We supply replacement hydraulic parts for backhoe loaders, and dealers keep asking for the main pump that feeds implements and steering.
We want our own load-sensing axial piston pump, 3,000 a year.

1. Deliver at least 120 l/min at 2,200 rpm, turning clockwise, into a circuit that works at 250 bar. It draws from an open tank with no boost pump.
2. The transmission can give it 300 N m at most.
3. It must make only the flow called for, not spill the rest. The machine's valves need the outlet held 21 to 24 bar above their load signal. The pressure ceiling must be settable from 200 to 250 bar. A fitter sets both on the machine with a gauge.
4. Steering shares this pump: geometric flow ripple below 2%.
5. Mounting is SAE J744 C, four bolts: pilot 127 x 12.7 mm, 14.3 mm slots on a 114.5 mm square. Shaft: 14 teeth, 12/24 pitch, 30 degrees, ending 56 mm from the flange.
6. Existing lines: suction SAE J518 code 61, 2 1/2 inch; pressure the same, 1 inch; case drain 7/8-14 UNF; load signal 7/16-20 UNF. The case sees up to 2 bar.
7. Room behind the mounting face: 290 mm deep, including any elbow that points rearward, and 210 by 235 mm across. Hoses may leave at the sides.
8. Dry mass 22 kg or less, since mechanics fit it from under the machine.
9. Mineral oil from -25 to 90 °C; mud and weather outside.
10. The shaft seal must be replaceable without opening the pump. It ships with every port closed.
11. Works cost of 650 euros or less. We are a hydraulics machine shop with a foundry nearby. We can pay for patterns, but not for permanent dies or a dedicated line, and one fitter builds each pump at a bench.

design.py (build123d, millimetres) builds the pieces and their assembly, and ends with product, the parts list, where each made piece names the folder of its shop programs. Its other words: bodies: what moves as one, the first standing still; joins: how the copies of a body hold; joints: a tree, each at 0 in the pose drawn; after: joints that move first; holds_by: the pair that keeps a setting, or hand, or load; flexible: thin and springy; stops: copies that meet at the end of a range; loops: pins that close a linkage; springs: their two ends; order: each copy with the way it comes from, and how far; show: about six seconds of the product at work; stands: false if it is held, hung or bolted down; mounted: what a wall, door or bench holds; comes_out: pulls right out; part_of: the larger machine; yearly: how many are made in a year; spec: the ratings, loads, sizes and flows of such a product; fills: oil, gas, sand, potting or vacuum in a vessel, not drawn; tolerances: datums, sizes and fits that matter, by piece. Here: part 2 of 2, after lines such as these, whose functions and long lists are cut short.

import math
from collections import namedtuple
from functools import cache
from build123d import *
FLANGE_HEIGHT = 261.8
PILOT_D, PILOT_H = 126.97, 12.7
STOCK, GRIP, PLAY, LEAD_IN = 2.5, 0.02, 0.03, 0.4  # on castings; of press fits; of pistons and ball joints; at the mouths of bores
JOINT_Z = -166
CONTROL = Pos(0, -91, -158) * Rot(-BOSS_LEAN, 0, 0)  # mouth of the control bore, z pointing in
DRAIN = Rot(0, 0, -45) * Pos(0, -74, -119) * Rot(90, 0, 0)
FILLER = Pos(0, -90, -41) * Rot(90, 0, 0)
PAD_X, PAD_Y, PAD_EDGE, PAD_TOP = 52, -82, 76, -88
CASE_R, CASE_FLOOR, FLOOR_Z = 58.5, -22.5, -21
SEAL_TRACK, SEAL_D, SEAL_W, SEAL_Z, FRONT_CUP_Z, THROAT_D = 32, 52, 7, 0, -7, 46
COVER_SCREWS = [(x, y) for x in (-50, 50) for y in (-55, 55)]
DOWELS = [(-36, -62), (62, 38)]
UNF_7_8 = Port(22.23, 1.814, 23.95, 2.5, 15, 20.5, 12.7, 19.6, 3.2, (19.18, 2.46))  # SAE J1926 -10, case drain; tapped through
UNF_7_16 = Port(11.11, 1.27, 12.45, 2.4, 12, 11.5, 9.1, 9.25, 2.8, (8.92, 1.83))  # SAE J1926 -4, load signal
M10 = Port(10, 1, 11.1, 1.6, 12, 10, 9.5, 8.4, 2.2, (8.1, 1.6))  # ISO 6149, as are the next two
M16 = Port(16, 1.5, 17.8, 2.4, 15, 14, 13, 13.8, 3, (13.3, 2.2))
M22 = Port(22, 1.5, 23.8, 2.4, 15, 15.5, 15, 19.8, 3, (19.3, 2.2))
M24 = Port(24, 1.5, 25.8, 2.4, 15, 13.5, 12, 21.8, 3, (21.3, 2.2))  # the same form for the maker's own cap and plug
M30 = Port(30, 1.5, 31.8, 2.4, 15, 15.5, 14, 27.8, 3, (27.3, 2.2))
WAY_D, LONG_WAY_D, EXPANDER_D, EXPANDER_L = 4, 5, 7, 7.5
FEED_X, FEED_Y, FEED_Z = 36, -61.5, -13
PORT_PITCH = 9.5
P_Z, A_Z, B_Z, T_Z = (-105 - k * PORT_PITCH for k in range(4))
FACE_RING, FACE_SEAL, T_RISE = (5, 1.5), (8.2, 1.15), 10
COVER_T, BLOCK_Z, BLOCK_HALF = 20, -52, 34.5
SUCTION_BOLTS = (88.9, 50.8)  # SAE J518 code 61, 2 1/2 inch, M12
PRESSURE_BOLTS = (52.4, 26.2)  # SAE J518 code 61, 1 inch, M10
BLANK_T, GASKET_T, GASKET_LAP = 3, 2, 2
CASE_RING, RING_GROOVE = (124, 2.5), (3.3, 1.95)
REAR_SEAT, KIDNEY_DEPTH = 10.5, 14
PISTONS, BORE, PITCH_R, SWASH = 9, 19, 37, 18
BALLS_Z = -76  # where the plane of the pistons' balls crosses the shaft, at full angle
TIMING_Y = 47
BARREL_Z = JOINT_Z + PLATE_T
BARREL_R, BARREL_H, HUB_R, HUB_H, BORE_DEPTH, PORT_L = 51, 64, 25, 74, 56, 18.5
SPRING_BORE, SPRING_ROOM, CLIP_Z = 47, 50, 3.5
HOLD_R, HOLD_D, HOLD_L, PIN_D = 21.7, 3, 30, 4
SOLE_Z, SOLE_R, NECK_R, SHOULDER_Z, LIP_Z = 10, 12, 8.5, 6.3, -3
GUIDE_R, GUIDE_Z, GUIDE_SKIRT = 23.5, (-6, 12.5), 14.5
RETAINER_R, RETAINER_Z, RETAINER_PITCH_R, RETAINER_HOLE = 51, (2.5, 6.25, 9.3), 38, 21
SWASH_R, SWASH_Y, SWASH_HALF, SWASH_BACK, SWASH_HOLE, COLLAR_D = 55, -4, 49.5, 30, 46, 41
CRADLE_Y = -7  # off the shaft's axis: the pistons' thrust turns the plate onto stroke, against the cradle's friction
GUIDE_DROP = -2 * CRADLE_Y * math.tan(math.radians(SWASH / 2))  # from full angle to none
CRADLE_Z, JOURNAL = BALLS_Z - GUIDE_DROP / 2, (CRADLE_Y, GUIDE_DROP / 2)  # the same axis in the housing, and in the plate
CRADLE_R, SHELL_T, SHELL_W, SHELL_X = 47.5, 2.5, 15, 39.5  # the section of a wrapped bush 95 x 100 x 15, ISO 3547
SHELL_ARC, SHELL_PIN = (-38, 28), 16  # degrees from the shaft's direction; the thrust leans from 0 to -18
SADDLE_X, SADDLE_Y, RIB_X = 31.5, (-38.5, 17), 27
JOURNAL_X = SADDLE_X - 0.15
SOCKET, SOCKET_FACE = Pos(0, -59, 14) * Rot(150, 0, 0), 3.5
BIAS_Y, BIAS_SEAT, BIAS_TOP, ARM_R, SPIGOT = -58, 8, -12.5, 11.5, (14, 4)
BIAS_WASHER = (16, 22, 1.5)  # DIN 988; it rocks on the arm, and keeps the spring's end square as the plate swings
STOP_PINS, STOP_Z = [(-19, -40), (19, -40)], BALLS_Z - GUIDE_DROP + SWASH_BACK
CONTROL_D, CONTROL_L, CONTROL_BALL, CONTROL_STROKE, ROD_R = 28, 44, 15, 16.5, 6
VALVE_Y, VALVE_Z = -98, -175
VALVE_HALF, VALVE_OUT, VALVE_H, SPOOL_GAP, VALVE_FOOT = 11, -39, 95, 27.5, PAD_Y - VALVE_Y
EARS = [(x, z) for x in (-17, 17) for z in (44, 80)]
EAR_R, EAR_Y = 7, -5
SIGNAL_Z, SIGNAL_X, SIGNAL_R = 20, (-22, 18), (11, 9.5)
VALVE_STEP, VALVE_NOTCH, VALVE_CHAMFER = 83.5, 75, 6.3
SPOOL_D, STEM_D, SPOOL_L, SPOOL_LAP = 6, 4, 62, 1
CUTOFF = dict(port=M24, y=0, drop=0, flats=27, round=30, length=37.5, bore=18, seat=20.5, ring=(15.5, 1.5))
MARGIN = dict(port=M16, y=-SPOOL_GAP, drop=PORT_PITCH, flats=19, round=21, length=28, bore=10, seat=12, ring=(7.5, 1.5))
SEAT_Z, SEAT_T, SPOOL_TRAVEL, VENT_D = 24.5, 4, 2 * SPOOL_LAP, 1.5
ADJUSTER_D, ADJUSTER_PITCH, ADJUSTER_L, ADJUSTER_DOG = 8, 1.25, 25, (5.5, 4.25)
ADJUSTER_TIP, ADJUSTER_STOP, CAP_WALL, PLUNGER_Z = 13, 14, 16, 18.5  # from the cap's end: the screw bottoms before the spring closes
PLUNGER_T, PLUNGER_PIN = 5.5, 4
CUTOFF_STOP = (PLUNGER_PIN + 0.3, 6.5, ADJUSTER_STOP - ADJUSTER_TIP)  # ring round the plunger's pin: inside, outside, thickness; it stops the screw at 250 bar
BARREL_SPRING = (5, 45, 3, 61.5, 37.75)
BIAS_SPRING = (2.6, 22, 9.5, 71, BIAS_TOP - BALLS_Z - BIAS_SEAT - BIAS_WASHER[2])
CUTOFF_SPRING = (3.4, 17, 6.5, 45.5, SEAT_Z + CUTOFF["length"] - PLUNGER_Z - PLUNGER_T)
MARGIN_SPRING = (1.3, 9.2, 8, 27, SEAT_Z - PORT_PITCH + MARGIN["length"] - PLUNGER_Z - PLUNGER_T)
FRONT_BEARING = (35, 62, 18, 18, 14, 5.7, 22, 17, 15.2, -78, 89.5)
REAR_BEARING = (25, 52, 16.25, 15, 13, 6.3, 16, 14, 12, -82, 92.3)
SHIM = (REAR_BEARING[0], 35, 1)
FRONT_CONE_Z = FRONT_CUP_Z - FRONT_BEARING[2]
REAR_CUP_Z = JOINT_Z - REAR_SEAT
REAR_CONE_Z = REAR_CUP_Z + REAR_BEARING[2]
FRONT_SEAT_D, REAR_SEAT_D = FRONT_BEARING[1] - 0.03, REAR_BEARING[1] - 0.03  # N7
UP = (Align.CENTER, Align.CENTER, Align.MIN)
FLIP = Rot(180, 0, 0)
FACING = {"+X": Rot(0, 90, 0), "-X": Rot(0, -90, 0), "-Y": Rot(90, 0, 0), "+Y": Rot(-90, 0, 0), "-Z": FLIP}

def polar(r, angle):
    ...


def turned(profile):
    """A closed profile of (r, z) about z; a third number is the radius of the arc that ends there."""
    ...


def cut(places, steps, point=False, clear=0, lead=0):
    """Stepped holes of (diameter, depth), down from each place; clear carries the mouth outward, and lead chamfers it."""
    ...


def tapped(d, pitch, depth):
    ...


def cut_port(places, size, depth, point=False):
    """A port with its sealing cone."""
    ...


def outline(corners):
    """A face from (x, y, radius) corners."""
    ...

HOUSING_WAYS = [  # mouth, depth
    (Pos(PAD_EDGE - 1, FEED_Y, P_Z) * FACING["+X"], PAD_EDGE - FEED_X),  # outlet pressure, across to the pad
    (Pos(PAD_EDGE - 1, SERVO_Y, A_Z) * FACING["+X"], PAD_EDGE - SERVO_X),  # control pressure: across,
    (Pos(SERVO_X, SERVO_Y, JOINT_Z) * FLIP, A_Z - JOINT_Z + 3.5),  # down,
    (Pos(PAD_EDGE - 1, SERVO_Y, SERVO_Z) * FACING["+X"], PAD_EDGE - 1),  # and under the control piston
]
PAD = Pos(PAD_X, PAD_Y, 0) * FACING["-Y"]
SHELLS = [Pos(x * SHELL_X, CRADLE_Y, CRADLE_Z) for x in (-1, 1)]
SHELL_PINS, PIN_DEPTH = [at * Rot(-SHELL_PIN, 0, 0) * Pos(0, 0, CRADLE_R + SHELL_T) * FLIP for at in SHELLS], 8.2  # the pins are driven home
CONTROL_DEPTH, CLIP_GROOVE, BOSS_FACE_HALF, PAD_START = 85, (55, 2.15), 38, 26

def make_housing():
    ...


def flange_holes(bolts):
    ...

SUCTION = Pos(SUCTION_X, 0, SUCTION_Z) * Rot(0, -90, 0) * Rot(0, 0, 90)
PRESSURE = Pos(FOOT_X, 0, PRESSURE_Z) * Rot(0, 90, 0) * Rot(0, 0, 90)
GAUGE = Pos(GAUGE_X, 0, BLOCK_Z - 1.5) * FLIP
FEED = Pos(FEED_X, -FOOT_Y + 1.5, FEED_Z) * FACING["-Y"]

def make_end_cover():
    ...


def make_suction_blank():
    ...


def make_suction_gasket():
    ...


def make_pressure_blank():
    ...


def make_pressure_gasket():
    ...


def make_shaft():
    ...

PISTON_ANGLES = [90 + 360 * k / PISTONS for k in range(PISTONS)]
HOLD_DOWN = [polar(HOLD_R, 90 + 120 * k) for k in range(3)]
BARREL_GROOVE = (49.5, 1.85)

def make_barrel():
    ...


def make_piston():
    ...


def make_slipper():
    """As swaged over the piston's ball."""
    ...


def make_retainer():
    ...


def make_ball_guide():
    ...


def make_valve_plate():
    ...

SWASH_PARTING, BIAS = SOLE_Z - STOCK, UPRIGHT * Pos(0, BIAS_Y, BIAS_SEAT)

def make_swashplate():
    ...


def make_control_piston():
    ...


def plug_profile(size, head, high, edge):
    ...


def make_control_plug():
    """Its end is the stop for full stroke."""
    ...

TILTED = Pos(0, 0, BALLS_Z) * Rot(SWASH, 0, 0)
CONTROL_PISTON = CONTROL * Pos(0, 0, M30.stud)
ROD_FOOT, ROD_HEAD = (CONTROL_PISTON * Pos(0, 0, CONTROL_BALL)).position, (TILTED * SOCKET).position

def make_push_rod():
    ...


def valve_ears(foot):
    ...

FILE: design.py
@cache
def valve_casting():
    """With its stock; parted at x = 0."""
    foot, top = VALVE_FOOT + STOCK, EARS[-1][1] + EAR_R - 1
    with BuildPart() as casting:
        with BuildSketch(Plane.YZ):  # notched beside the upper screws
            add(outline([(foot, -2, 0), (foot, top, 2), (EAR_Y, top, 0), (EAR_Y, VALVE_NOTCH, 0), (-15, VALVE_NOTCH, 2), (-19, VALVE_STEP, 1), (VALVE_OUT, VALVE_STEP, 2), (VALVE_OUT, -2, 0)]))
        extrude(amount=VALVE_HALF, both=True, taper=2)
        with BuildSketch(Plane.XY.offset(-5)):
            with Locations(*[(x * VALVE_HALF, VALVE_OUT) for x in (-1, 1)]):
                RegularPolygon(VALVE_CHAMFER, 4)
        extrude(amount=VALVE_H, mode=Mode.SUBTRACT)
        add([Pos(0, 0, z) * valve_ears(foot) for _, z in EARS[:2]])
        sides = [FACING["-X"], FACING["+X"]]
        for side, high, r in zip(sides, SIGNAL_X, SIGNAL_R):  # bosses of the signal port
            with Locations(Pos(0, -SPOOL_GAP, SIGNAL_Z) * side):
                Cone(r, r - 0.7, abs(high) + 1.5, align=UP)
        roots = [e for e in casting.edges().filter_by(lambda e: abs(abs(e.center().X) - VALVE_HALF) < 0.01 and e.geom_type != GeomType.LINE) if e.length > 20]
        fillet(roots, 2.5)
        add(turned([(0, 39), (VALVE_HALF - 1, 39), (15.5, 31), (15.5, -1.5), (0, -1.5)]))  # round the larger cap
        add(turned([(0, VALVE_H + 1.9), (9.5, VALVE_H + 1.6), (10.5, VALVE_NOTCH - 1), (0, VALVE_NOTCH - 1)]))  # round the spool plugs
        add(Pos(0, -SPOOL_GAP, -PORT_PITCH) * turned([(0, VALVE_H + 1.9), (7.5, VALVE_H + 1.6), (8.3, VALVE_H - 3), (0, VALVE_H - 3)]))
        with BuildSketch(Plane.YZ):
            Polygon((-7, VALVE_NOTCH - 1), (-7, VALVE_H - 1), (-12, VALVE_H - 1), (-16, VALVE_STEP), (-19, VALVE_STEP - 1), (-19, VALVE_NOTCH - 1), align=None)
        extrude(amount=4.5, both=True, taper=3)
        with Locations(*[Pos(0, 3, SIGNAL_Z) * side for side in sides]):  # blind bosses
            add(turned([(0, 17.5), (6.5, 17.5), (8.4, 15.6, 2), (9, 0), (0, 0)]))
        with BuildSketch(Plane.YZ):  # pad for the port's mark
            with Locations((-SPOOL_GAP + 1, 6)):
                Rectangle(12, 11)
        extrude(amount=VALVE_HALF + 1.5, both=True, taper=3)
    return casting.part


FOOT_FACE = Pos(0, VALVE_FOOT, 0) * FACING["+Y"]
SIGNAL_PORTS = [Pos(x, -SPOOL_GAP, SIGNAL_Z) * FACING[side] for x, side in zip(SIGNAL_X, ("-X", "+X"))]
CHAMBER_TOP, EAR_SEAT, EAR_HOLE, PLUG_SEAT, PLUG_DEPTH = SEAT_Z + SEAT_T + 3, 11, 6.6, 18, 12
ORIFICE = (5, 0.8, 5, 1.6)  # thread, pitch, length, bore; damps the control piston
WAY_POCKET = 5.5  # the metering ports run on past their spools, so that oil presses on both sides of the land
WAY_ENDS = {P_Z: SPOOL_GAP, A_Z: WAY_POCKET, B_Z: SPOOL_GAP + WAY_POCKET, T_Z: SPOOL_GAP}
VALVE_WAYS = [(FOOT_FACE * Pos(0, VALVE_Z - z), [FACE_SEAL, *(tapped(*ORIFICE[:2], 7.5) if z == A_Z else []), (WAY_D, VALVE_FOOT + end)]) for z, end in WAY_ENDS.items()]
SIGNAL_SPOT, SIGNAL_DEPTH = 22, 20


def make_compensator_body():
    with BuildPart() as body:
        add(valve_casting())
        Box(100, 2 * VALVE_FOOT + 100, VALVE_H, align=UP, mode=Mode.INTERSECT)
        split(bisect_by=Plane.XZ.offset(-VALVE_FOOT))
        for stage in (CUTOFF, MARGIN):
            top, bottom = Pos(0, stage["y"], VALVE_H - stage["drop"]), Pos(0, stage["y"]) * FLIP
            cut([top], [(PLUG_SEAT, 0), (SPOOL_D, VALVE_H)], clear=3)
            cut_port([top], M10, PLUG_DEPTH, point=True)
            cut_port([bottom], stage["port"], CHAMBER_TOP - stage["drop"], point=True)
        cut(SIGNAL_PORTS, [(SIGNAL_SPOT, 0)], clear=3)
        cut_port(SIGNAL_PORTS, UNF_7_16, SIGNAL_DEPTH)
        for place, steps in VALVE_WAYS:
            cut([place], steps, point=True)
        cut([Pos(x, EAR_Y, z) * FACING["-Y"] for x, z in EARS], [(EAR_SEAT, 0), (EAR_HOLE, 30)], clear=5)
    return body.part


SPOOL_TOP = VALVE_Z + VALVE_H - M10.stud
METER, GUIDE = A_Z - SPOOL_TOP + SPOOL_LAP - WAY_D / 2, T_Z - SPOOL_TOP + WAY_D / 2  # lower edges of the lands
SPOOL_LANDS = [(METER, METER + WAY_D), (GUIDE, GUIDE + 5)]
BALANCING, BALANCING_GROOVE = [METER + 1.25, METER + 2.75, GUIDE + 1.25, GUIDE + 2.5, GUIDE + 3.75], (0.5, 0.4)


def spool_profile(stock=0):
    """z runs from the plug; the upper land meters at its port, the lower shuts off the spring room; the spring seat rocks on the round tip."""
    r, stem = SPOOL_D / 2 - 0.01 + stock, STEM_D / 2
    lands = [p for low, high in SPOOL_LANDS for p in ((stem, high), (r, high), (r, low), (stem, low))]
    return [(0, 0), (1, 0), (stem, -1), *lands, (stem, stem - SPOOL_L), (0, -SPOOL_L, stem)]


def make_spool():
    wide, deep = BALANCING_GROOVE
    with BuildPart() as spool:
        add(turned(spool_profile()))
        with Locations(*[(0, 0, z - wide / 2) for z in BALANCING]):  # against hydraulic lock
            add(ring(SPOOL_D - 2 * deep, SPOOL_D + 1, wide), mode=Mode.SUBTRACT)
    return spool.part


def cap_profile(stage):
    size, r, end, nose = stage["port"], stage["round"] / 2, -stage["length"], SEAT_Z - stage["drop"] - SPOOL_TRAVEL
    neck, thread = size.neck / 2, size.d / 2
    tip = [(neck, nose), (neck, size.stud)] if nose > size.stud else [(neck, nose)]
    return [(0, nose), *tip, (thread, size.stud - thread + neck), (thread, size.neck_l), (neck, size.neck_l), (neck, 0), (r, 0), (r, end + 0.8), (r - 0.8, end), (0, end)]


ADJUSTER_HOLE = [*tapped(ADJUSTER_D, ADJUSTER_PITCH, ADJUSTER_STOP - 2), (PLUNGER_PIN + 0.2, CAP_WALL)]


def cap_vent(stage):
    """Lets the air out from behind the plunger"""
    return Pos(0, stage["flats"] / 2, CAP_WALL + 1 - stage["length"]) * FACING["+Y"]


NOSE_SLOT = (3, 1)  # lets oil under the spring seat while this lies on the nose


def cap_mouth(stage):
    """Leads the plunger's O-ring in, past the slot"""
    r, nose = stage["bore"] / 2, cap_profile(stage)[0][1]
    return [(r + 0.5, nose), (r, nose - 3)]


def cap(stage):
    mouth = cap_mouth(stage)
    with BuildPart() as piece:
        add(turned(cap_profile(stage)))
        with BuildSketch():
            RegularPolygon(stage["flats"] / 2, 6, major_radius=False)
        extrude(amount=50, both=True, mode=Mode.INTERSECT)
        cut([Pos(0, 0, CAP_WALL - stage["length"])], [(stage["bore"], 0)], clear=70)
        cut([Pos(0, 0, -stage["length"]) * FLIP], ADJUSTER_HOLE)
        cut([cap_vent(stage)], [(VENT_D, stage["flats"] / 2)])
        add(turned([(0, mouth[0][1]), *mouth, (0, mouth[1][1])]), mode=Mode.SUBTRACT)
        with Locations((0, 0, mouth[0][1] - NOSE_SLOT[1])):
            Box(stage["round"], NOSE_SLOT[0], 5, align=UP, mode=Mode.SUBTRACT)
    return piece.part


def make_cutoff_cap():
    return cap(CUTOFF)


def make_margin_cap():
    return cap(MARGIN)


def spigot_r(spring):
    return spring[1] / 2 - spring[0] - 0.25


PIVOT_D, PIVOT_ANGLE = STEM_D + 0.5, 118


def seat_profile(stage, spring):
    """It ends in the cone that the spool's tip bears in."""
    r, spigot, half = stage["seat"] / 2, spigot_r(spring), math.radians(PIVOT_ANGLE / 2)
    apex = SPOOL_TOP - VALVE_Z - SPOOL_L + STEM_D / 2 * (1 - 1 / math.sin(half)) - SEAT_Z
    return [(0, -4), (spigot - 0.5, -4), (spigot, -3.5), (spigot, 0), (r, 0), (r, SEAT_T - 2), (r - 2, SEAT_T),
            (PIVOT_D / 2, SEAT_T), (PIVOT_D / 2, apex + PIVOT_D / 2 / math.tan(half)), (0, apex)]


def make_cutoff_seat():
    return turned(seat_profile(CUTOFF, CUTOFF_SPRING))


def make_margin_seat():
    return turned(seat_profile(MARGIN, MARGIN_SPRING))


PLUNGER_GROOVE = (2.5, 4.5, 1.25)  # from, to, deep


def plunger_profile(stage, spring):
    r, spigot, (low, high, deep) = stage["bore"] / 2 - 0.05, spigot_r(spring), PLUNGER_GROOVE
    root, pin, tip = stage["bore"] / 2 - deep, PLUNGER_PIN / 2, ADJUSTER_TIP - PLUNGER_Z
    return [(0, PLUNGER_T + 3), (spigot - 0.5, PLUNGER_T + 3), (spigot, PLUNGER_T + 2.5), (spigot, PLUNGER_T), (r, PLUNGER_T), (r, high), (root, high), (root, low), (r, low),
            (r, 0.5), (r - 0.5, 0), (pin, 0), (pin, tip + 0.3), (pin - 0.3, tip), (0, tip)]


def make_cutoff_plunger():
    return turned(plunger_profile(CUTOFF, CUTOFF_SPRING))


def make_margin_plunger():
    return turned(plunger_profile(MARGIN, MARGIN_SPRING))


def ring(inside, outside, high):
    return turned([(inside / 2, 0), (outside / 2, 0), (outside / 2, high), (inside / 2, high)])


def coil(wire, outside, coils, free, fitted):
    return ring(outside - 2 * wire, outside, fitted)


def make_barrel_spring():
    return coil(*BARREL_SPRING)


def make_bias_spring():
    return coil(*BIAS_SPRING)


def make_cutoff_spring():
    return coil(*CUTOFF_SPRING)


def make_margin_spring():
    return coil(*MARGIN_SPRING)


def make_cutoff_stop():
    return ring(*CUTOFF_STOP)


# Bought parts
def socketed(profile, flats, depth, knurl=0):
    top = max(z for _, z in profile)
    with BuildPart() as part:
        add(turned(profile))
        with BuildSketch(Plane.XY.offset(top)):
            RegularPolygon(flats / 2, 6, major_radius=False)
        extrude(amount=-depth, mode=Mode.SUBTRACT)
        if knurl:
            with PolarLocations(max(r for r, _ in profile), knurl):
                Box(0.8, 0.8, 2 * top, rotation=(0, 0, 45), mode=Mode.SUBTRACT)
    return part.part


def cap_screw(d, length, head, flats, knurl=0):
    return socketed([(0, d), (head / 2 - d / 12, d), (head / 2, 0.9 * d), (head / 2, 0), (d / 2, 0), (d / 2, 0.6 - length), (d / 2 - 0.6, -length), (0, -length)], flats, 0.55 * d, knurl)


def set_screw(d, length, flats, bore=0, dog=None):
    point = [(d / 2, dog[1] - length), (dog[0] / 2, dog[1] - length), (dog[0] / 2, -length)] if dog else [(d / 2, 0.6 - length), (d / 2 - 0.6, -length)]
    return socketed([(bore / 2, 0), (d / 2, 0), *point, (bore / 2, -length)], flats, d / 2)


def plug(size, head, high, flats, edge=0.6, knurl=0):
    return socketed(plug_profile(size, head, high, edge), flats, high + size.stud / 4, knurl)


def hexagon(flats, high, d, length=0):
    """A bolt, or with no length a nut."""
    with BuildPart() as part:
        with BuildSketch():
            RegularPolygon(flats / 2, 6, major_radius=False)
        extrude(amount=high)
        add(turned([(0, 0), (flats / 2, 0), (0.6 * flats, 0.06 * flats), (0.6 * flats, high - 0.06 * flats), (flats / 2, high), (0, high)]), mode=Mode.INTERSECT)
        if length:
            add(turned([(0, 0), (d / 2, 0), (d / 2, 0.6 - length), (d / 2 - 0.6, -length), (0, -length)]))
        else:
            Cylinder(d / 2, high, align=UP, mode=Mode.SUBTRACT)
    return part.part


def dowel(d, length):
    return turned([(0, 0), (d / 2 - 0.2, 0), (d / 2, 0.6), (d / 2, length - 0.3), (d / 2 - 0.3, length), (0, length)])


def spring_pin(d, length):
    with BuildPart() as pin:
        add(dowel(d, length))
        Cylinder(0.3 * d, length, align=UP, mode=Mode.SUBTRACT)
        Box(d, 0.5, length, align=(Align.MIN, Align.CENTER, Align.MIN), mode=Mode.SUBTRACT)
    return pin.part


def expander():
    """Its ball swages the sleeve into the wall."""
    r = EXPANDER_D / 2
    return turned([(0, 0), (r - 1.6, 0), (r - 1.6, -0.5), (r - 1, -0.5), (r - 1, 0), (r, 0), (r, 1 - EXPANDER_L), (r - 0.6, -EXPANDER_L), (0, -EXPANDER_L)])


def o_ring(bore, cord):
    return Torus((bore + cord) / 2, cord / 2)


def port_ring(size):
    return Pos(0, 0, -size.ring[1] / 2) * o_ring(*size.ring)


def circlip(groove, thick, wide, lug, gap):
    with BuildPart() as clip:
        with BuildSketch():
            Circle(groove / 2)
            with Locations((0, -0.2 * wide)):
                Circle(groove / 2 - 0.8 * wide, mode=Mode.SUBTRACT)
            with Locations(*[(x * (gap / 2 + 2.5), lug / 2 + 0.4 - groove / 2) for x in (-1, 1)]):
                Circle(lug / 2 - 0.5)
                Circle(1.25, mode=Mode.SUBTRACT)
            Rectangle(gap, groove, align=(Align.CENTER, Align.MAX), mode=Mode.SUBTRACT)
            Circle(groove / 2, mode=Mode.INTERSECT)
        extrude(amount=thick)
    return clip.part


def shaft_seal():
    r, out, wide = SEAL_TRACK / 2, SEAL_D / 2, SEAL_W
    return turned([(out - 0.6, 0), (out, 0.7), (out, wide - 0.7), (out - 0.6, wide), (out - 2.4, wide), (out - 2.4, 2), (r + 2.1, 2), (r + 2.8, 4.6), (r + 2.1, 6.6), (r + 1.6, 6.6), (r, 5), (r + 1.4, 1.6), (r, 0.5), (r + 1.5, 0)])


def cradle_shell():
    with BuildPart() as shell:
        with BuildSketch(Plane.YZ):
            Circle(CRADLE_R + SHELL_T)
            Circle(CRADLE_R + 0.02, mode=Mode.SUBTRACT)
            Polygon((0, 0), *[polar(80, 90 - a) for a in SHELL_ARC[::-1]], align=None, mode=Mode.INTERSECT)
        extrude(amount=SHELL_W / 2, both=True)
        Cylinder(PIN_D / 2 + 0.15, 120, rotation=(-SHELL_PIN, 0, 0), mode=Mode.SUBTRACT)
    return shell.part


def bearing_cup(bore, outside, width, cone, cup, roller, rollers, angle, lean, apex, place):
    slope = math.tan(math.radians(angle))
    return turned([(0.04 - apex * slope, 0), (outside / 2 - 1, 0), (outside / 2, 1), (outside / 2, cup), (0.04 + (cup - apex) * slope, cup)])


def bearing_cone(bore, outside, width, cone, cup, roller, rollers, angle, lean, apex, place):
    half = math.radians(angle - lean)
    slope, long, low, high = math.tan(math.radians(lean) - half), 0.68 * cone, width - 0.87 * cone, width - 0.19 * cone
    small, large = (low - apex) * slope + 0.05, (high - apex) * slope + 0.05
    with BuildPart() as part:
        add(turned([(bore / 2, width - cone), (small + 0.12 * roller, width - cone), (small + 0.12 * roller, low), (small, low), (large, high), (large + 0.35 * roller, high),
                    (large + 0.35 * roller, width), (bore / 2 + 1, width), (bore / 2, width - 1)]))
        with Locations(*[Rot(0, 0, 360 * k / rollers) * Pos(0, 0, apex) * Rot(0, lean, 0) * Pos(0, 0, place) for k in range(rollers)]):
            Cone((place - long / 2) * math.tan(half), (place + long / 2) * math.tan(half), long)
        near, far, inner, outer = place - long / 2 - 1.5, place + long / 2 + 1.5, lean + 0.25 * (angle - lean), lean + 0.55 * (angle - lean)
        add(Pos(0, 0, apex) * turned([polar(s, 90 - a) for s, a in ((near, inner), (near, outer), (far, outer), (far, inner))]))
    return part.part


# Where the pieces stand
TOP = Pos(0, 0, FLANGE_HEIGHT)
COVER, BARREL, PLATE, VALVE = TOP * Pos(0, 0, JOINT_Z), TOP * Pos(0, 0, BARREL_Z), TOP * TILTED, TOP * Pos(PAD_X, VALVE_Y, VALVE_Z)
BALLS = [TOP * Pos(x, y, BALLS_Z + y * math.tan(math.radians(SWASH))) for x, y in (polar(PITCH_R, a) for a in PISTON_ANGLES)]
FRONT, REAR = TOP * Pos(0, 0, FRONT_CUP_Z) * FLIP, TOP * Pos(0, 0, REAR_CUP_Z)
ROD = TOP * Plane(ROD_FOOT, x_dir=(1, 0, 0), z_dir=ROD_HEAD - ROD_FOOT).location
WASHER_T, WASHER_Z = 2.5, CLIP_Z + 1.75
CAPS = [VALVE * Pos(0, s["y"]) for s in (CUTOFF, MARGIN)]
CAP_ENDS = [at * Pos(0, 0, -s["length"]) for at, s in zip(CAPS, (CUTOFF, MARGIN))]
SPOOL_PLUGS = [VALVE * Pos(0, s["y"], VALVE_H - s["drop"]) for s in (CUTOFF, MARGIN)]
SEATS = [VALVE * Pos(0, s["y"], SEAT_Z - s["drop"]) for s in (CUTOFF, MARGIN)]
PLUNGERS = [at * Pos(0, 0, PLUNGER_Z) for at in CAP_ENDS]
EXPANDERS = [COVER * FEED, *[TOP * at for at, _ in HOUSING_WAYS]]
DRAINS = [TOP * DRAIN, COVER * GAUGE]

if __name__ == "__main__":
    piston, slipper_, spool = make_piston(), make_slipper(), make_spool()
    knurled, cover_screw = plug(UNF_7_8, 28.5, 4.5, 12.7, 0.3, 60), cap_screw(14, 40, 21, 12, 48)
    assembly = Compound(children=[
        TOP * make_housing(),  # Housing-1
        COVER * make_end_cover(),  # End cover-1
        *[COVER * Pos(x, y, -COVER_T) * FLIP * cover_screw for x, y in COVER_SCREWS],  # Cover screw
        *[COVER * Pos(x, y, -10) * dowel(6, 20) for x, y in DOWELS],  # Cover dowel
        COVER * Pos(0, 0, CASE_RING[1] / 2 - RING_GROOVE[1]) * o_ring(*CASE_RING),  # Cover O-ring-1
        COVER * Pos(FEED_X, FEED_Y, -FACE_SEAL[1] / 2) * o_ring(*FACE_RING),  # Face O-ring-1
        *[VALVE * at * Pos(0, 0, -FACE_SEAL[1] / 2) * o_ring(*FACE_RING) for at, _ in VALVE_WAYS],  # Face O-ring
        *[at * expander() for at in EXPANDERS],  # Expander plug
        *[at * knurled for at in DRAINS],  # Knurled plug
        TOP * FILLER * plug(M22, 27, 4, 10),  # Filler plug-1
        *[at * port_ring(UNF_7_8) for at in DRAINS],  # Port O-ring
        TOP * FILLER * port_ring(M22),  # Filler O-ring-1
        TOP * CONTROL * FLIP * make_control_plug(),  # Control plug-1
        TOP * CONTROL * FLIP * port_ring(M30),  # Control plug O-ring-1
        COVER * SUCTION * make_suction_gasket(),  # Suction gasket-1
        COVER * SUCTION * Pos(0, 0, GASKET_T) * make_suction_blank(),  # Suction blank-1
        *[COVER * SUCTION * Pos(x, y, GASKET_T + BLANK_T) * hexagon(18, 7.5, 12, 20) for x, y in flange_holes(SUCTION_BOLTS)[:2]],  # Suction bolt
        COVER * PRESSURE * make_pressure_gasket(),  # Pressure gasket-1
        COVER * PRESSURE * Pos(0, 0, GASKET_T) * make_pressure_blank(),  # Pressure blank-1
        *[COVER * PRESSURE * Pos(x, y, GASKET_T + BLANK_T) * hexagon(16, 6.4, 10, 16) for x, y in flange_holes(PRESSURE_BOLTS)[2:]],  # Pressure bolt
        TOP * make_shaft(),  # Shaft-1
        TOP * Pos(0, 0, SEAL_Z + SEAL_W) * FLIP * shaft_seal(),  # Shaft seal-1
        TOP * Pos(0, 0, SEAL_Z + SEAL_W) * circlip(CLIP_GROOVE[0], 2, 4.7, 6.7, 7.6),  # Seal circlip-1
        FRONT * bearing_cup(*FRONT_BEARING),  # Front cup-1
        FRONT * bearing_cone(*FRONT_BEARING),  # Front cone-1
        REAR * bearing_cup(*REAR_BEARING),  # Rear cup-1
        REAR * bearing_cone(*REAR_BEARING),  # Rear cone-1
        TOP * Pos(0, 0, REAR_CONE_Z) * ring(*SHIM),  # Bearing shim-1
        COVER * make_valve_plate(),  # Valve plate-1
        COVER * Pos(0, TIMING_Y, -6.4) * spring_pin(PIN_D, 10),  # Locating pin-1
        *[TOP * at * Pos(0, 0, -PIN_DEPTH) * spring_pin(PIN_D, 10) for at in SHELL_PINS],  # Locating pin
        BARREL * make_barrel(),  # Barrel-1
        BARREL * Pos(0, 0, CLIP_Z) * circlip(BARREL_GROOVE[0], 1.75, 4.4, 6.4, 7.3),  # Barrel circlip-1
        *[BARREL * Pos(0, 0, WASHER_Z + z) * ring(36, 45, WASHER_T) for z in (0, WASHER_T + BARREL_SPRING[4])],  # Spring washer
        BARREL * Pos(0, 0, WASHER_Z + WASHER_T) * make_barrel_spring(),  # Barrel spring-1
        *[TOP * Pos(x, y, BALLS_Z + GUIDE_Z[0] - HOLD_L) * dowel(HOLD_D, HOLD_L) for x, y in HOLD_DOWN],  # Hold-down pin
        TOP * Pos(0, 0, BALLS_Z) * make_ball_guide(),  # Ball guide-1
        PLATE * make_retainer(),  # Retainer-1
        *[at * piston for at in BALLS],  # Piston
        *[at * Rot(SWASH, 0, 0) * slipper_ for at in BALLS],  # Slipper
        PLATE * make_swashplate(),  # Swashplate-1
        *[TOP * at * cradle_shell() for at in SHELLS],  # Cradle shell
        *[TOP * Pos(x, y, STOP_Z + 40) * FLIP * dowel(8, 40) for x, y in STOP_PINS],  # Stop pin
        PLATE * BIAS * ring(*BIAS_WASHER),  # Bias washer-1
        PLATE * BIAS * Pos(0, 0, BIAS_WASHER[2]) * make_bias_spring(),  # Bias spring-1
        TOP * CONTROL_PISTON * make_control_piston(),  # Control piston-1
        ROD * make_push_rod(),  # Push rod-1
        VALVE * make_compensator_body(),  # Compensator body-1
        *[VALVE * Pos(x, EAR_Y, z) * FACING["-Y"] * cap_screw(6, 30, 10, 5) for x, z in EARS],  # Compensator screw
        VALVE * VALVE_WAYS[1][0] * Pos(0, 0, -FACE_SEAL[1]) * set_screw(ORIFICE[0], ORIFICE[2], 2.5, ORIFICE[3]),  # Orifice-1
        *[at * plug(M10, 14, 3, 5) for at in SPOOL_PLUGS],  # Spool plug
        *[at * port_ring(M10) for at in SPOOL_PLUGS],  # Small O-ring
        *[VALVE * at * plug(UNF_7_16, 15, 3, 4.8) for at in SIGNAL_PORTS],  # Signal plug
        *[VALVE * at * port_ring(UNF_7_16) for at in SIGNAL_PORTS],  # Signal O-ring
        *[at * Pos(0, 0, -M10.stud) * spool for at in SPOOL_PLUGS],  # Spool
        SEATS[0] * make_cutoff_seat(),  # Cut-off seat-1
        SEATS[1] * make_margin_seat(),  # Margin seat-1
        PLUNGERS[0] * Pos(0, 0, PLUNGER_T) * make_cutoff_spring(),  # Cut-off spring-1
        PLUNGERS[1] * Pos(0, 0, PLUNGER_T) * make_margin_spring(),  # Margin spring-1
        PLUNGERS[0] * make_cutoff_plunger(),  # Cut-off plunger-1
        PLUNGERS[1] * make_margin_plunger(),  # Margin plunger-1
        CAP_ENDS[0] * Pos(0, 0, ADJUSTER_TIP) * make_cutoff_stop(),  # Cut-off stop-1
        PLUNGERS[0] * Pos(0, 0, PLUNGER_GROOVE[0] + 1) * o_ring(*CUTOFF["ring"]),  # Cut-off plunger O-ring-1
        PLUNGERS[1] * Pos(0, 0, PLUNGER_GROOVE[0] + 1) * o_ring(*MARGIN["ring"]),  # Margin plunger O-ring-1
        CAPS[0] * make_cutoff_cap(),  # Cut-off cap-1
        CAPS[1] * make_margin_cap(),  # Margin cap-1
        CAPS[0] * FLIP * port_ring(M24),  # Cut-off cap O-ring-1
        CAPS[1] * FLIP * port_ring(M16),  # Margin cap O-ring-1
        *[at * Pos(0, 0, ADJUSTER_TIP - ADJUSTER_L) * FLIP * set_screw(ADJUSTER_D, ADJUSTER_L, 4, dog=ADJUSTER_DOG) for at in CAP_ENDS],  # Adjuster
        *[at * FLIP * hexagon(13, 6.8, ADJUSTER_D) for at in CAP_ENDS],  # Locknut
    ])


def at(place, x=0, y=0, z=0):
    return list((place * Pos(x, y, z)).position)


def toward(place, x=0, y=0, z=1):
    return list((place * Pos(x, y, z)).position - place.position)


def copies(name, count, first=1):
    return [f"{name}-{k}" for k in range(first, first + count)]


def made(name, material, finish, **more):
    return {name: {"folder": name.lower().replace("-", "").replace(" ", "_"), "material": material, "finish": finish, **more}}


def stud(size, way=-1):
    return {"male": True, "d": size.d, "pitch": size.pitch, "from": [0, 0, way * size.neck_l], "to": [0, 0, way * size.stud]}


def bought_plug(name, size, grams):
    return {"bought": name, "material": "steel", "finish": YELLOW, "grams": grams, "threads": [stud(size)]}


def bought_ring(bore, cord):  # 90 Shore A
    return {"bought": f"ORING {bore}x{cord}", "material": "rubber NBR"}


def bought_dowel(d, length):
    return {"bought": f"hardened dowel pin {d} m6 x {length}, steel, ISO 8734", "material": "hardened steel, 60 HRC", "finish": "ground steel"}


def bought_bearing(name, grams):
    return {"bought": f"taper roller bearing {name}", "material": "bearing steel 100Cr6", "finish": "ground steel", "grams": grams}


def put(names, way, travel=40):
    return {"put": [names] if isinstance(names, str) else names, "from": way, "travel": travel}


def drop_in(k):
    """A piston with its slipper swaged on is dropped square through the retainer, and swings into line."""
    ball, hole = PLATE * Pos((PLATE.inverse() * BALLS[k - 1]).position), PLATE * Pos(polar(RETAINER_PITCH_R, PISTON_ANGLES[k - 1]))
    swung = ball * Pos(0, -30) * Pos(0, *polar(30, SWASH))
    centring = list((hole * Pos(0, 0, polar(30, SWASH)[1])).position - swung.position)
    return [{"group": f"piston {k}", "steps": [put(f"Piston-{k}", ABOVE), put(f"Slipper-{k}", NORMAL)]},
            {"put": [f"@piston {k}"], "turn": {"at": at(ball, y=-30), "axis": RIGHT, "angle": SWASH}, "path": [centring, toward(PLATE, z=80)]}]

def threads(stage):
    end = -stage["length"]
    return [stud(stage["port"], 1), {"male": False, "d": ADJUSTER_D, "pitch": ADJUSTER_PITCH, "from": [0, 0, end], "to": [0, 0, end + ADJUSTER_HOLE[0][1]]}]


YELLOW, IRON, HARD_IRON, BRONZE = "#eba81e paint", "ductile iron", "ductile iron GJS-600", "bronze CuSn12"
CASE_STEEL, NITRIDING_STEEL, FREE_STEEL = "case-hardening steel 16MnCr5", "nitriding steel 31CrMoV9", "free-cutting steel 11SMnPb30"
ABOVE, BELOW, LEFT, RIGHT, FRONTWARD = [0, 0, 1], [0, 0, -1], [-1, 0, 0], [1, 0, 0], [0, -1, 0]
CENTRE, NORMAL, OUTWARD = at(PLATE), toward(PLATE), toward(CONTROL, z=-1)
NINE, STAGES = range(1, PISTONS + 1), ("Cut-off", "Margin")
BACKED_OFF, SCREWED_IN, LOOSENED, RUN_OFF = (360 * mm / ADJUSTER_PITCH for mm in (CAP_WALL - PLUNGER_Z, ADJUSTER_STOP - ADJUSTER_TIP, ADJUSTER_PITCH, ADJUSTER_L - ADJUSTER_TIP))
SCREW_RESTS = [(0, "Cut-off stop-1"), (SCREWED_IN, "Margin cap-1")]  # how far in each adjuster goes, and what stops it
N7 = [-0.009, 0.021]  # about the cups' seats as drawn
STROKE = 2 * PITCH_R * math.tan(math.radians(SWASH))
RATED_BAR, RATED_TORQUE = 250, 270  # N m, at 61 cm3 a turn

product = {
    "name": "Load-sensing axial piston pump",
    "yearly": 3000,
    "part_of": "backhoe loader",
    "stands": False,
    "mounted": ["Housing-1"],
    "pieces": {
        **made("Housing", IRON, YELLOW),
        **made("End cover", IRON, YELLOW),
        **made("Compensator body", HARD_IRON, YELLOW),
        **made("Swashplate", HARD_IRON, "ground steel"),
        **made("Shaft", CASE_STEEL, "ground steel"),
        **made("Barrel", HARD_IRON, "ground steel"),
        **made("Piston", CASE_STEEL, "ground steel"),
        **made("Slipper", BRONZE, "bronze", set=True),
        **made("Retainer", NITRIDING_STEEL, "blackened steel"),
        **made("Ball guide", BRONZE, "bronze"),
        **made("Valve plate", BRONZE, "bronze"),
        **made("Control piston", CASE_STEEL, "ground steel"),
        **made("Control plug", FREE_STEEL, YELLOW, threads=[stud(M30)]),
        **made("Push rod", NITRIDING_STEEL, "steel"),
        **made("Spool", CASE_STEEL, "ground steel"),
        **made("Cut-off cap", FREE_STEEL, YELLOW, threads=threads(CUTOFF)),
        **made("Margin cap", FREE_STEEL, YELLOW, threads=threads(MARGIN)),
        **made("Cut-off stop", NITRIDING_STEEL, "steel"),  # its thickness is picked on test, for each pump
        **{k: v for s in STAGES for k, v in (made(f"{s} seat", CASE_STEEL, "steel") | made(f"{s} plunger", FREE_STEEL, "steel")).items()},
        **{k: v for s in ("Barrel", "Bias", *STAGES) for k, v in made(f"{s} spring", "spring steel", "blackened steel").items()},
        **{k: v for s in ("Suction", "Pressure") for k, v in (made(f"{s} blank", "mild steel S235", YELLOW) | made(f"{s} gasket", "rubber NBR", YELLOW)).items()},
        "Cover screw": {"bought": "ISO4762 M14x40", "finish": YELLOW},
        "Compensator screw": {"bought": "ISO4762 M6x30", "finish": YELLOW},
        "Suction bolt": {"bought": "ISO4017 M12x20", "finish": YELLOW},
        "Pressure bolt": {"bought": "ISO4017 M10x16", "finish": YELLOW},
        "Adjuster": {"bought": f"dog point set screw ISO 4028 M{ADJUSTER_D}x{ADJUSTER_L}", "material": "hardened steel, 45H", "finish": YELLOW,
                     "threads": [{"male": True, "d": ADJUSTER_D, "pitch": ADJUSTER_PITCH, "from": [0, 0, 0], "to": [0, 0, ADJUSTER_DOG[1] - ADJUSTER_L]}]},
        "Locknut": {"bought": "ISO4032 M8", "finish": YELLOW},
        "Orifice": {"bought": f"orifice screw M5 x 5, bore {ORIFICE[3]}", "material": "steel", "threads": [{"male": True, "d": 5, "pitch": 0.8, "from": [0, 0, 0], "to": [0, 0, -5]}]},
        "Knurled plug": bought_plug("knurled O-ring port plug 7/8-14 UNF", UNF_7_8, 45),
        "Filler plug": bought_plug("O-ring port plug ISO 6149 M22x1.5", M22, 45),
        "Spool plug": bought_plug("O-ring port plug ISO 6149 M10x1", M10, 7),
        "Signal plug": bought_plug("O-ring port plug SAE J514 7/16-20 UNF", UNF_7_16, 9),
        "Expander plug": {"bought": "expander sealing plug 7 x 7.5, 350 bar", "material": "steel", "finish": YELLOW},
        "Cover O-ring": bought_ring(*CASE_RING),
        "Face O-ring": bought_ring(*FACE_RING),
        **{f"{name} O-ring": bought_ring(*size.ring) for name, size in
           (("Port", UNF_7_8), ("Filler", M22), ("Control plug", M30), ("Cut-off cap", M24), ("Margin cap", M16), ("Small", M10), ("Signal", UNF_7_16))},
        "Cut-off plunger O-ring": bought_ring(*CUTOFF["ring"]),
        "Margin plunger O-ring": bought_ring(*MARGIN["ring"]),
        "Cradle shell": {"bought": "swashplate bearing shell 95 x 100 x 15, steel-backed PTFE composite, 140 MPa", "material": "mild steel strip with sintered bronze and PTFE lining", "finish": "tin-plated steel"},
        "Cover dowel": bought_dowel(6, 20),
        "Locating pin": {"bought": "slotted spring pin 4 x 10, ISO 8752", "material": "spring steel", "finish": "blackened spring steel"},
        "Hold-down pin": bought_dowel(HOLD_D, HOLD_L),
        "Stop pin": bought_dowel(8, 40),
        "Front cup": bought_bearing("32007, 35 x 62 x 18", 76),
        "Front cone": bought_bearing("32007, 35 x 62 x 18", 148),
        "Rear cup": bought_bearing("30205, 25 x 52 x 16.25", 52),
        "Rear cone": bought_bearing("30205, 25 x 52 x 16.25", 100),
        "Bearing shim": {"bought": "shim ring 25 x 35 x 1, steel, DIN 988", "material": "steel strip, cold rolled", "finish": "steel"},  # picked for each pump, to preload the bearings by 0 to 0.05
        "Spring washer": {"bought": "support ring 36 x 45 x 2.5, steel, DIN 988", "material": "hardened steel", "finish": "steel"},
        "Bias washer": {"bought": "support ring 16 x 22 x 1.5, steel, DIN 988", "material": "hardened steel", "finish": "steel"},
        "Shaft seal": {"bought": "rotary shaft seal 32 x 52 x 7, pressure type ASP, 5 bar, nbr", "material": "rubber NBR", "finish": "black rubber", "grams": 18},
        "Seal circlip": {"bought": "bore circlip DIN 472 52 x 2, groove 55 x 2.15", "material": "spring steel", "finish": "blackened spring steel", "flexible": True},
        "Barrel circlip": {"bought": "bore circlip DIN 472 47 x 1.75, groove 49.5 x 1.85", "material": "spring steel", "finish": "blackened spring steel", "flexible": True},
    },
    "bodies": {
        "frame": ["Housing-1", "Cut-off stop-1"],
        "rotor": ["Shaft-1", "Front cone-1", "Rear cone-1", "Bearing shim-1", "Barrel-1", "Barrel circlip-1", "Barrel spring-1", "Spring washer-1"],  # the barrel floats on its spline
        "ball guide": ["Ball guide-1", "Spring washer-2", *copies("Hold-down pin", 3)],
        "swashplate": ["Swashplate-1", "Bias washer-1"],  # the washer rocks on its ridge
        "retainer": ["Retainer-1"],
        **{f"{part.lower()} {k}": [f"{part}-{k}"] for part in ("Piston", "Slipper") for k in NINE},
        "control piston": ["Control piston-1"],
        "push rod": ["Push rod-1"],
        **{f"{s} spool": [f"Spool-{k}", f"{s} seat-1"] for k, s in enumerate(STAGES, 1)},
        **{f"{s} adjuster": [f"Adjuster-{k}", f"{s} plunger-1", f"{s} plunger O-ring-1"] for k, s in enumerate(STAGES, 1)},  # the plunger only rests on the screw's tip and need not turn
        **{f"{s} locknut": [f"Locknut-{k}"] for k, s in enumerate(STAGES, 1)},
    },
    "joins": [
        *[[pin, "End cover-1", "press"] for pin in ("Cover dowel-1", "Cover dowel-2", "Locating pin-1", "Rear cup-1")],
        *[[pin, "Housing-1", "press"] for pin in (*copies("Locating pin", 2, 2), *copies("Stop pin", 2), "Front cup-1", "Shaft seal-1")],
        ["Expander plug-1", "End cover-1", "crimp"], *[[name, "Housing-1", "crimp"] for name in copies("Expander plug", 4, 2)],  # expanded in their holes
        *[[cone, "Shaft-1", "press"] for cone in ("Front cone-1", "Rear cone-1")],
        ["Orifice-1", "Compensator body-1", "glue"],  # thread lock
    ],
    "joints": [
        {"name": "shaft", "type": "hinge", "on": "frame", "moves": "rotor", "at": CENTRE, "axis": BELOW, "after": {"swash": 0}},  # at full stroke; it turns at any angle of the plate
        {"name": "swash", "type": "hinge", "on": "frame", "moves": "swashplate", "at": at(TOP, 0, CRADLE_Y, CRADLE_Z), "axis": LEFT, "range": [0, SWASH]},  # from full stroke to none
        {"name": "hold-down", "type": "slide", "on": "rotor", "moves": "ball guide", "at": CENTRE, "axis": ABOVE, "range": [-GUIDE_DROP, 0]},
        {"name": "retainer", "type": "turn-slide", "on": "swashplate", "moves": "retainer", "at": CENTRE, "axis": toward(PLATE, y=1, z=0), "about": toward(PLATE, z=-1)},
        *[{"name": f"stroke {k}", "type": "slide", "on": "rotor", "moves": f"piston {k}", "at": at(ball), "axis": ABOVE} for k, ball in zip(NINE, BALLS)],
        *[{"name": f"glide {k}", "on": "retainer", "moves": f"slipper {k}", "at": CENTRE, "axis": list((ball.position - PLATE.position).normalized()),
           **({"type": "turn-slide", "about": NORMAL} if k > 1 else {"type": "slide"})} for k, ball in zip(NINE, BALLS)],  # whichever slipper meets its hole drags the retainer round; here the first
        {"name": "control", "type": "slide", "on": "frame", "moves": "control piston", "at": at(TOP * CONTROL_PISTON), "axis": toward(CONTROL), "range": [0, CONTROL_STROKE]},
        {"name": "rod", "type": "ball", "on": "control piston", "moves": "push rod", "at": at(ROD), "axis": toward(ROD)},
        *[{"name": s, "type": "slide", "on": "frame", "moves": f"{s} spool", "at": at(seat), "axis": BELOW, "range": [0, SPOOL_TRAVEL]} for s, seat in zip(STAGES, SEATS)],
        *[{"name": f"{s} setting", "type": "screw", "on": "frame", "moves": f"{s} adjuster", "at": at(end), "axis": ABOVE, "pitch": ADJUSTER_PITCH, "range": [BACKED_OFF, SCREW_RESTS[k - 1][0]],
           "after": {f"{s} lock": LOOSENED}, "holds_by": [f"Locknut-{k}", f"{s} cap-1"]} for k, s, end in zip((1, 2), STAGES, CAP_ENDS)],
        *[{"name": f"{s} lock", "type": "screw", "on": f"{s} adjuster", "moves": f"{s} locknut", "at": at(end), "axis": BELOW, "pitch": ADJUSTER_PITCH, "range": [0, RUN_OFF], "comes_out": True} for s, end in zip(STAGES, CAP_ENDS)],
    ],
    "loops": [
        *[{"type": "ball", "between": [f"piston {k}", f"slipper {k}"], "at": at(ball), "axis": ABOVE} for k, ball in zip(NINE, BALLS)],
        {"type": "ball", "between": ["ball guide", "retainer"], "at": CENTRE, "axis": ABOVE},
        {"type": "ball", "between": ["push rod", "swashplate"], "at": at(PLATE * SOCKET), "axis": [1, 0, 0]},
    ],
    "stops": [
        {"joint": "swash", "at": 0, "between": ["Control piston-1", "Control plug-1"]},
        {"joint": "swash", "at": SWASH, "between": ["Swashplate-1", "Stop pin-1"]},
        *[{"joint": s, "at": 0, "between": [f"Spool-{k}", f"Spool plug-{k}"]} for k, s in enumerate(STAGES, 1)],
        *[{"joint": s, "at": SPOOL_TRAVEL, "between": [f"{s} seat-1", f"{s} cap-1"]} for s in STAGES],
        *[{"joint": f"{s} setting", "at": BACKED_OFF, "between": [f"{s} plunger-1", f"{s} cap-1"]} for s in STAGES],
        *[{"joint": f"{s} setting", "at": end, "between": [f"Adjuster-{k}", rest]} for k, s, (end, rest) in zip((1, 2), STAGES, SCREW_RESTS)],
    ],
    "springs": [
        {"copy": "Barrel spring-1", "from": ["rotor", at(BARREL, z=WASHER_Z + WASHER_T)], "to": ["ball guide", at(BARREL, z=WASHER_Z + WASHER_T + BARREL_SPRING[4])]},
        {"copy": "Bias spring-1", "from": ["swashplate", at(PLATE * BIAS, z=BIAS_WASHER[2])], "to": ["frame", at(TOP, 0, BIAS_Y, BIAS_TOP)]},
        *[{"copy": f"{s} spring-1", "from": [f"{s} adjuster", at(plunger, z=PLUNGER_T)], "to": [f"{s} spool", at(seat)]} for s, plunger, seat in zip(STAGES, PLUNGERS, SEATS)],
    ],
    "order": [
        put("Housing-1", ABOVE),
        put(["Expander plug-2", "Expander plug-3", "Expander plug-5"], RIGHT), put("Expander plug-4", BELOW),
        put(["Front cup-1", "Front cone-1"], BELOW, 180),
        {"put": copies("Locating pin", 2, 2), "path": [toward(SHELL_PINS[0], z=15), [0, 0, -160]]},
        *[{"put": [f"Cradle shell-{k}"], "path": [toward(SHELL_PINS[0], z=2.5), [x, 0, 0], [0, 0, -160]]} for k, x in ((1, 8), (2, -8))],
        put(copies("Stop pin", 2), BELOW, 180),
        *[{"put": [name], "path": [[0, 0, -12], [0, 20, 0], [0, 0, -160]]} for name in ("Bias spring-1", "Bias washer-1")],
        {"put": ["Swashplate-1"], "path": [[0, 0, -6], [0, 12, -8], [0, 0, -140]]},
        put("Shaft-1", BELOW, 240),
        put("Push rod-1", OUTWARD, 110), put("Control piston-1", OUTWARD, 70), put("Control plug O-ring-1", OUTWARD), put("Control plug-1", OUTWARD),
        {"group": "pistons", "steps": [put("Retainer-1", ABOVE), put("Ball guide-1", toward(PLATE, z=-1)), *[step for k in sorted(NINE, key=lambda k: BALLS[k - 1].position.Y) for step in drop_in(k)]]},
        {"group": "rotating group", "steps": [
            put("Barrel-1", ABOVE), *[put(name, BELOW, 70) for name in ("Spring washer-2", "Barrel spring-1", "Spring washer-1", "Barrel circlip-1")],
            put(copies("Hold-down pin", 3), ABOVE), put("@pistons", ABOVE, 80)]},
        put("@rotating group", BELOW, 140), put("Bearing shim-1", BELOW), put("Rear cone-1", BELOW),
        {"group": "cover", "steps": [
            put("End cover-1", ABOVE), put("Expander plug-1", FRONTWARD), put("Rear cup-1", ABOVE),
            put(["Locating pin-1", *copies("Cover dowel", 2), "Cover O-ring-1", "Face O-ring-1"], ABOVE), put("Valve plate-1", ABOVE),
            put("Port O-ring-2", BELOW), put("Knurled plug-2", BELOW)]},
        put("@cover", BELOW), put(copies("Cover screw", 4), BELOW, 130),
        put("Shaft seal-1", ABOVE, 70), put("Seal circlip-1", ABOVE, 70),
        put("Port O-ring-1", toward(DRAIN)), put("Knurled plug-1", toward(DRAIN)), put("Filler O-ring-1", FRONTWARD), put("Filler plug-1", FRONTWARD),
        *[{"group": f"{s} adjuster", "steps": [
            put(f"{s} cap-1", ABOVE), *([put("Cut-off stop-1", BELOW)] if k == 1 else []), put(f"Adjuster-{k}", BELOW), put(f"Locknut-{k}", BELOW),
            {"group": f"{s} piston", "steps": [put(f"{s} plunger-1", ABOVE), put(f"{s} plunger O-ring-1", BELOW)]}, put(f"@{s} piston", ABOVE, 70),
            put(f"{s} spring-1", ABOVE, 70), put(f"{s} seat-1", ABOVE)]} for k, s in enumerate(STAGES, 1)],
        {"group": "compensator", "steps": [
            put("Compensator body-1", ABOVE), put("Orifice-1", [0, 1, 0]), put([f"{s} cap O-ring-1" for s in STAGES], BELOW),
            *[put(f"@{s} adjuster", BELOW, 100) for s in STAGES[::-1]], put(copies("Spool", 2), ABOVE, 100),  # the short cap first, while a socket still fits
            put(copies("Small O-ring", 2), ABOVE), put(copies("Spool plug", 2), ABOVE),
            put("Signal O-ring-1", LEFT), put("Signal plug-1", LEFT), put("Signal O-ring-2", RIGHT), put("Signal plug-2", RIGHT), put(copies("Face O-ring", 4, 2), [0, 1, 0])]},
        put("@compensator", FRONTWARD), put(copies("Compensator screw", 4), FRONTWARD, 70),
        *[put(names, way) for s, way in (("Suction", LEFT), ("Pressure", RIGHT)) for names in (f"{s} gasket-1", f"{s} blank-1", copies(f"{s} bolt", 2))],
    ],
    "fills": [{"in": "Housing-1", "of": "mineral oil", "litres": 0.7}],  # in use
    "tolerances": {
        "Housing": {"general": "ISO 2768-mK", "datums": [[0, 66, JOINT_Z], [0, FRONT_SEAT_D / 2, FRONT_CUP_Z - 8]], "features": [
            *[{"at": [x, y, JOINT_Z + 5], "size": "H7", "position": 0.03} for x, y in DOWELS],
            {"at": [PILOT_D / 2, 0, PILOT_H / 2], "size": [-0.02, 0.03]}, {"at": [SEAL_D / 2, 0, SEAL_Z + 3], "size": "H8"},
            {"at": [0, FRONT_SEAT_D / 2, FRONT_CUP_Z - 8], "size": N7}, {"at": [0, FRONT_SEAT_D / 2 - 2, FRONT_CUP_Z], "place": 0.05},
            {"at": at(CONTROL, z=40), "d": CONTROL_D, "size": "H7"}, *[{"at": [x * SADDLE_X, -25, FLOOR_Z - 5], "place": 0.05} for x in (-1, 1)]]},
        "End cover": {"general": "ISO 2768-mK", "datums": [[0, 68, 0], [0, REAR_SEAT_D / 2, -5]], "features": [
            *[{"at": [x, y, -5], "size": "H7", "position": 0.03} for x, y in DOWELS],
            {"at": [0, REAR_SEAT_D / 2, -5], "size": N7}, {"at": [0, REAR_SEAT_D / 2 - 2, -REAR_SEAT], "place": 0.05}]},
        "Shaft": {"general": "ISO 2768-mK", "datums": [[COLLAR_D / 2 - 1, 0, FRONT_CONE_Z], [FRONT_BEARING[0] / 2, 0, FRONT_CONE_Z + 8]],
                  "features": [{"at": [REAR_BEARING[0] / 2 + 1.5, 0, REAR_CONE_Z + SHIM[2]], "place": 0.1}]},
        "Swashplate": {"general": "ISO 2768-mK", "datums": [[0, PITCH_R, SOLE_Z], [SWASH_HALF, CRADLE_Y, SWASH_BACK]],
                       "features": [{"at": [x * JOURNAL_X, CRADLE_Y, JOURNAL[1] + CRADLE_R + 2], "place": 0.05} for x in (-1, 1)]},
        "Barrel": {"general": "ISO 2768-mK", "datums": [[0, BARREL_R - 3, 0], [BARREL_R, 0, BARREL_H / 2]],
                   "features": [{"at": [*polar(PITCH_R, a), BARREL_H / 2], "size": "js6"} for a in PISTON_ANGLES]},
    },
    "spec": {
        "size": [186, 210, 318], "grams": 25000, "rpm": 2200, "use": "vehicle", "celsius": [-25, 90],
        "mates": [["Housing-1", "SAE C pump"], ["End cover-1", "flange port 1", at(COVER * PRESSURE), RIGHT], ["End cover-1", "flange port 2 1/2", at(COVER * SUCTION), LEFT]],  # the flange is the four-bolt SAE C
        "work": [{"drive": "shaft", "by": "motor", "out": "stroke 1", "travel": round(STROKE), "newtons": round(RATED_BAR * math.pi * BORE**2 / 40), "rated": RATED_TORQUE * 1000}],
        "loads": [{"joint": "shaft", "newton_metres": RATED_TORQUE}, {"in": "Housing-1", "bar": 2}, *[{"in": name, "bar": RATED_BAR} for name in ("End cover-1", "Barrel-1", "Compensator body-1")],
                  {"on": "Control plug-1", "newtons": round(RATED_BAR * math.pi * M30.mouth**2 / 40), "way": OUTWARD}],  # 2 bar is the case's; pilot ways and control bore take the rated pressure
        "flows": [
            {"of": "hydraulic oil", "bar": 1, "in": at(COVER * SUCTION, z=-5), "out": at(BARREL, *polar(PITCH_R, PISTON_ANGLES[2]), 11), "bore": 5},
            {"of": "hydraulic oil", "bar": RATED_BAR, "in": at(BARREL, *polar(PITCH_R, PISTON_ANGLES[7]), 11), "out": at(COVER * PRESSURE, z=-5), "bore": 5},
            *[{"of": "hydraulic oil", "bar": RATED_BAR, "in": at(COVER * PRESSURE, z=-5), "out": at(TOP * CONTROL_PISTON, 9.5, 0, 3), "open": {s: SPOOL_TRAVEL}, "shut": {s: 0}, "bore": 1} for s in STAGES],
            {"of": "hydraulic oil", "bar": 2, "in": at(TOP * CONTROL_PISTON, 9.5, 0, 3), "out": at(TOP * PAD, 0, T_Z, -2), "open": {"Margin": 0}, "shut": {"Margin": SPOOL_TRAVEL}, "bore": 1},
            {"of": "hydraulic oil", "bar": 2, "in": at(TOP * PAD, 0, T_Z, -2), "out": at(TOP * DRAIN, z=-15), "bore": 3},
        ],
    },
    "show": [
        {"move": {"shaft": 720, "swash": 0}, "seconds": 2.5, "steady": True},
        {"move": {"shaft": 1080, "Margin": SPOOL_TRAVEL, "swash": SWASH}, "seconds": 1.5, "steady": True},
        {"move": {"shaft": 1440, "Margin": 0, "swash": 0}, "seconds": 1.5, "steady": True},
    ],
}
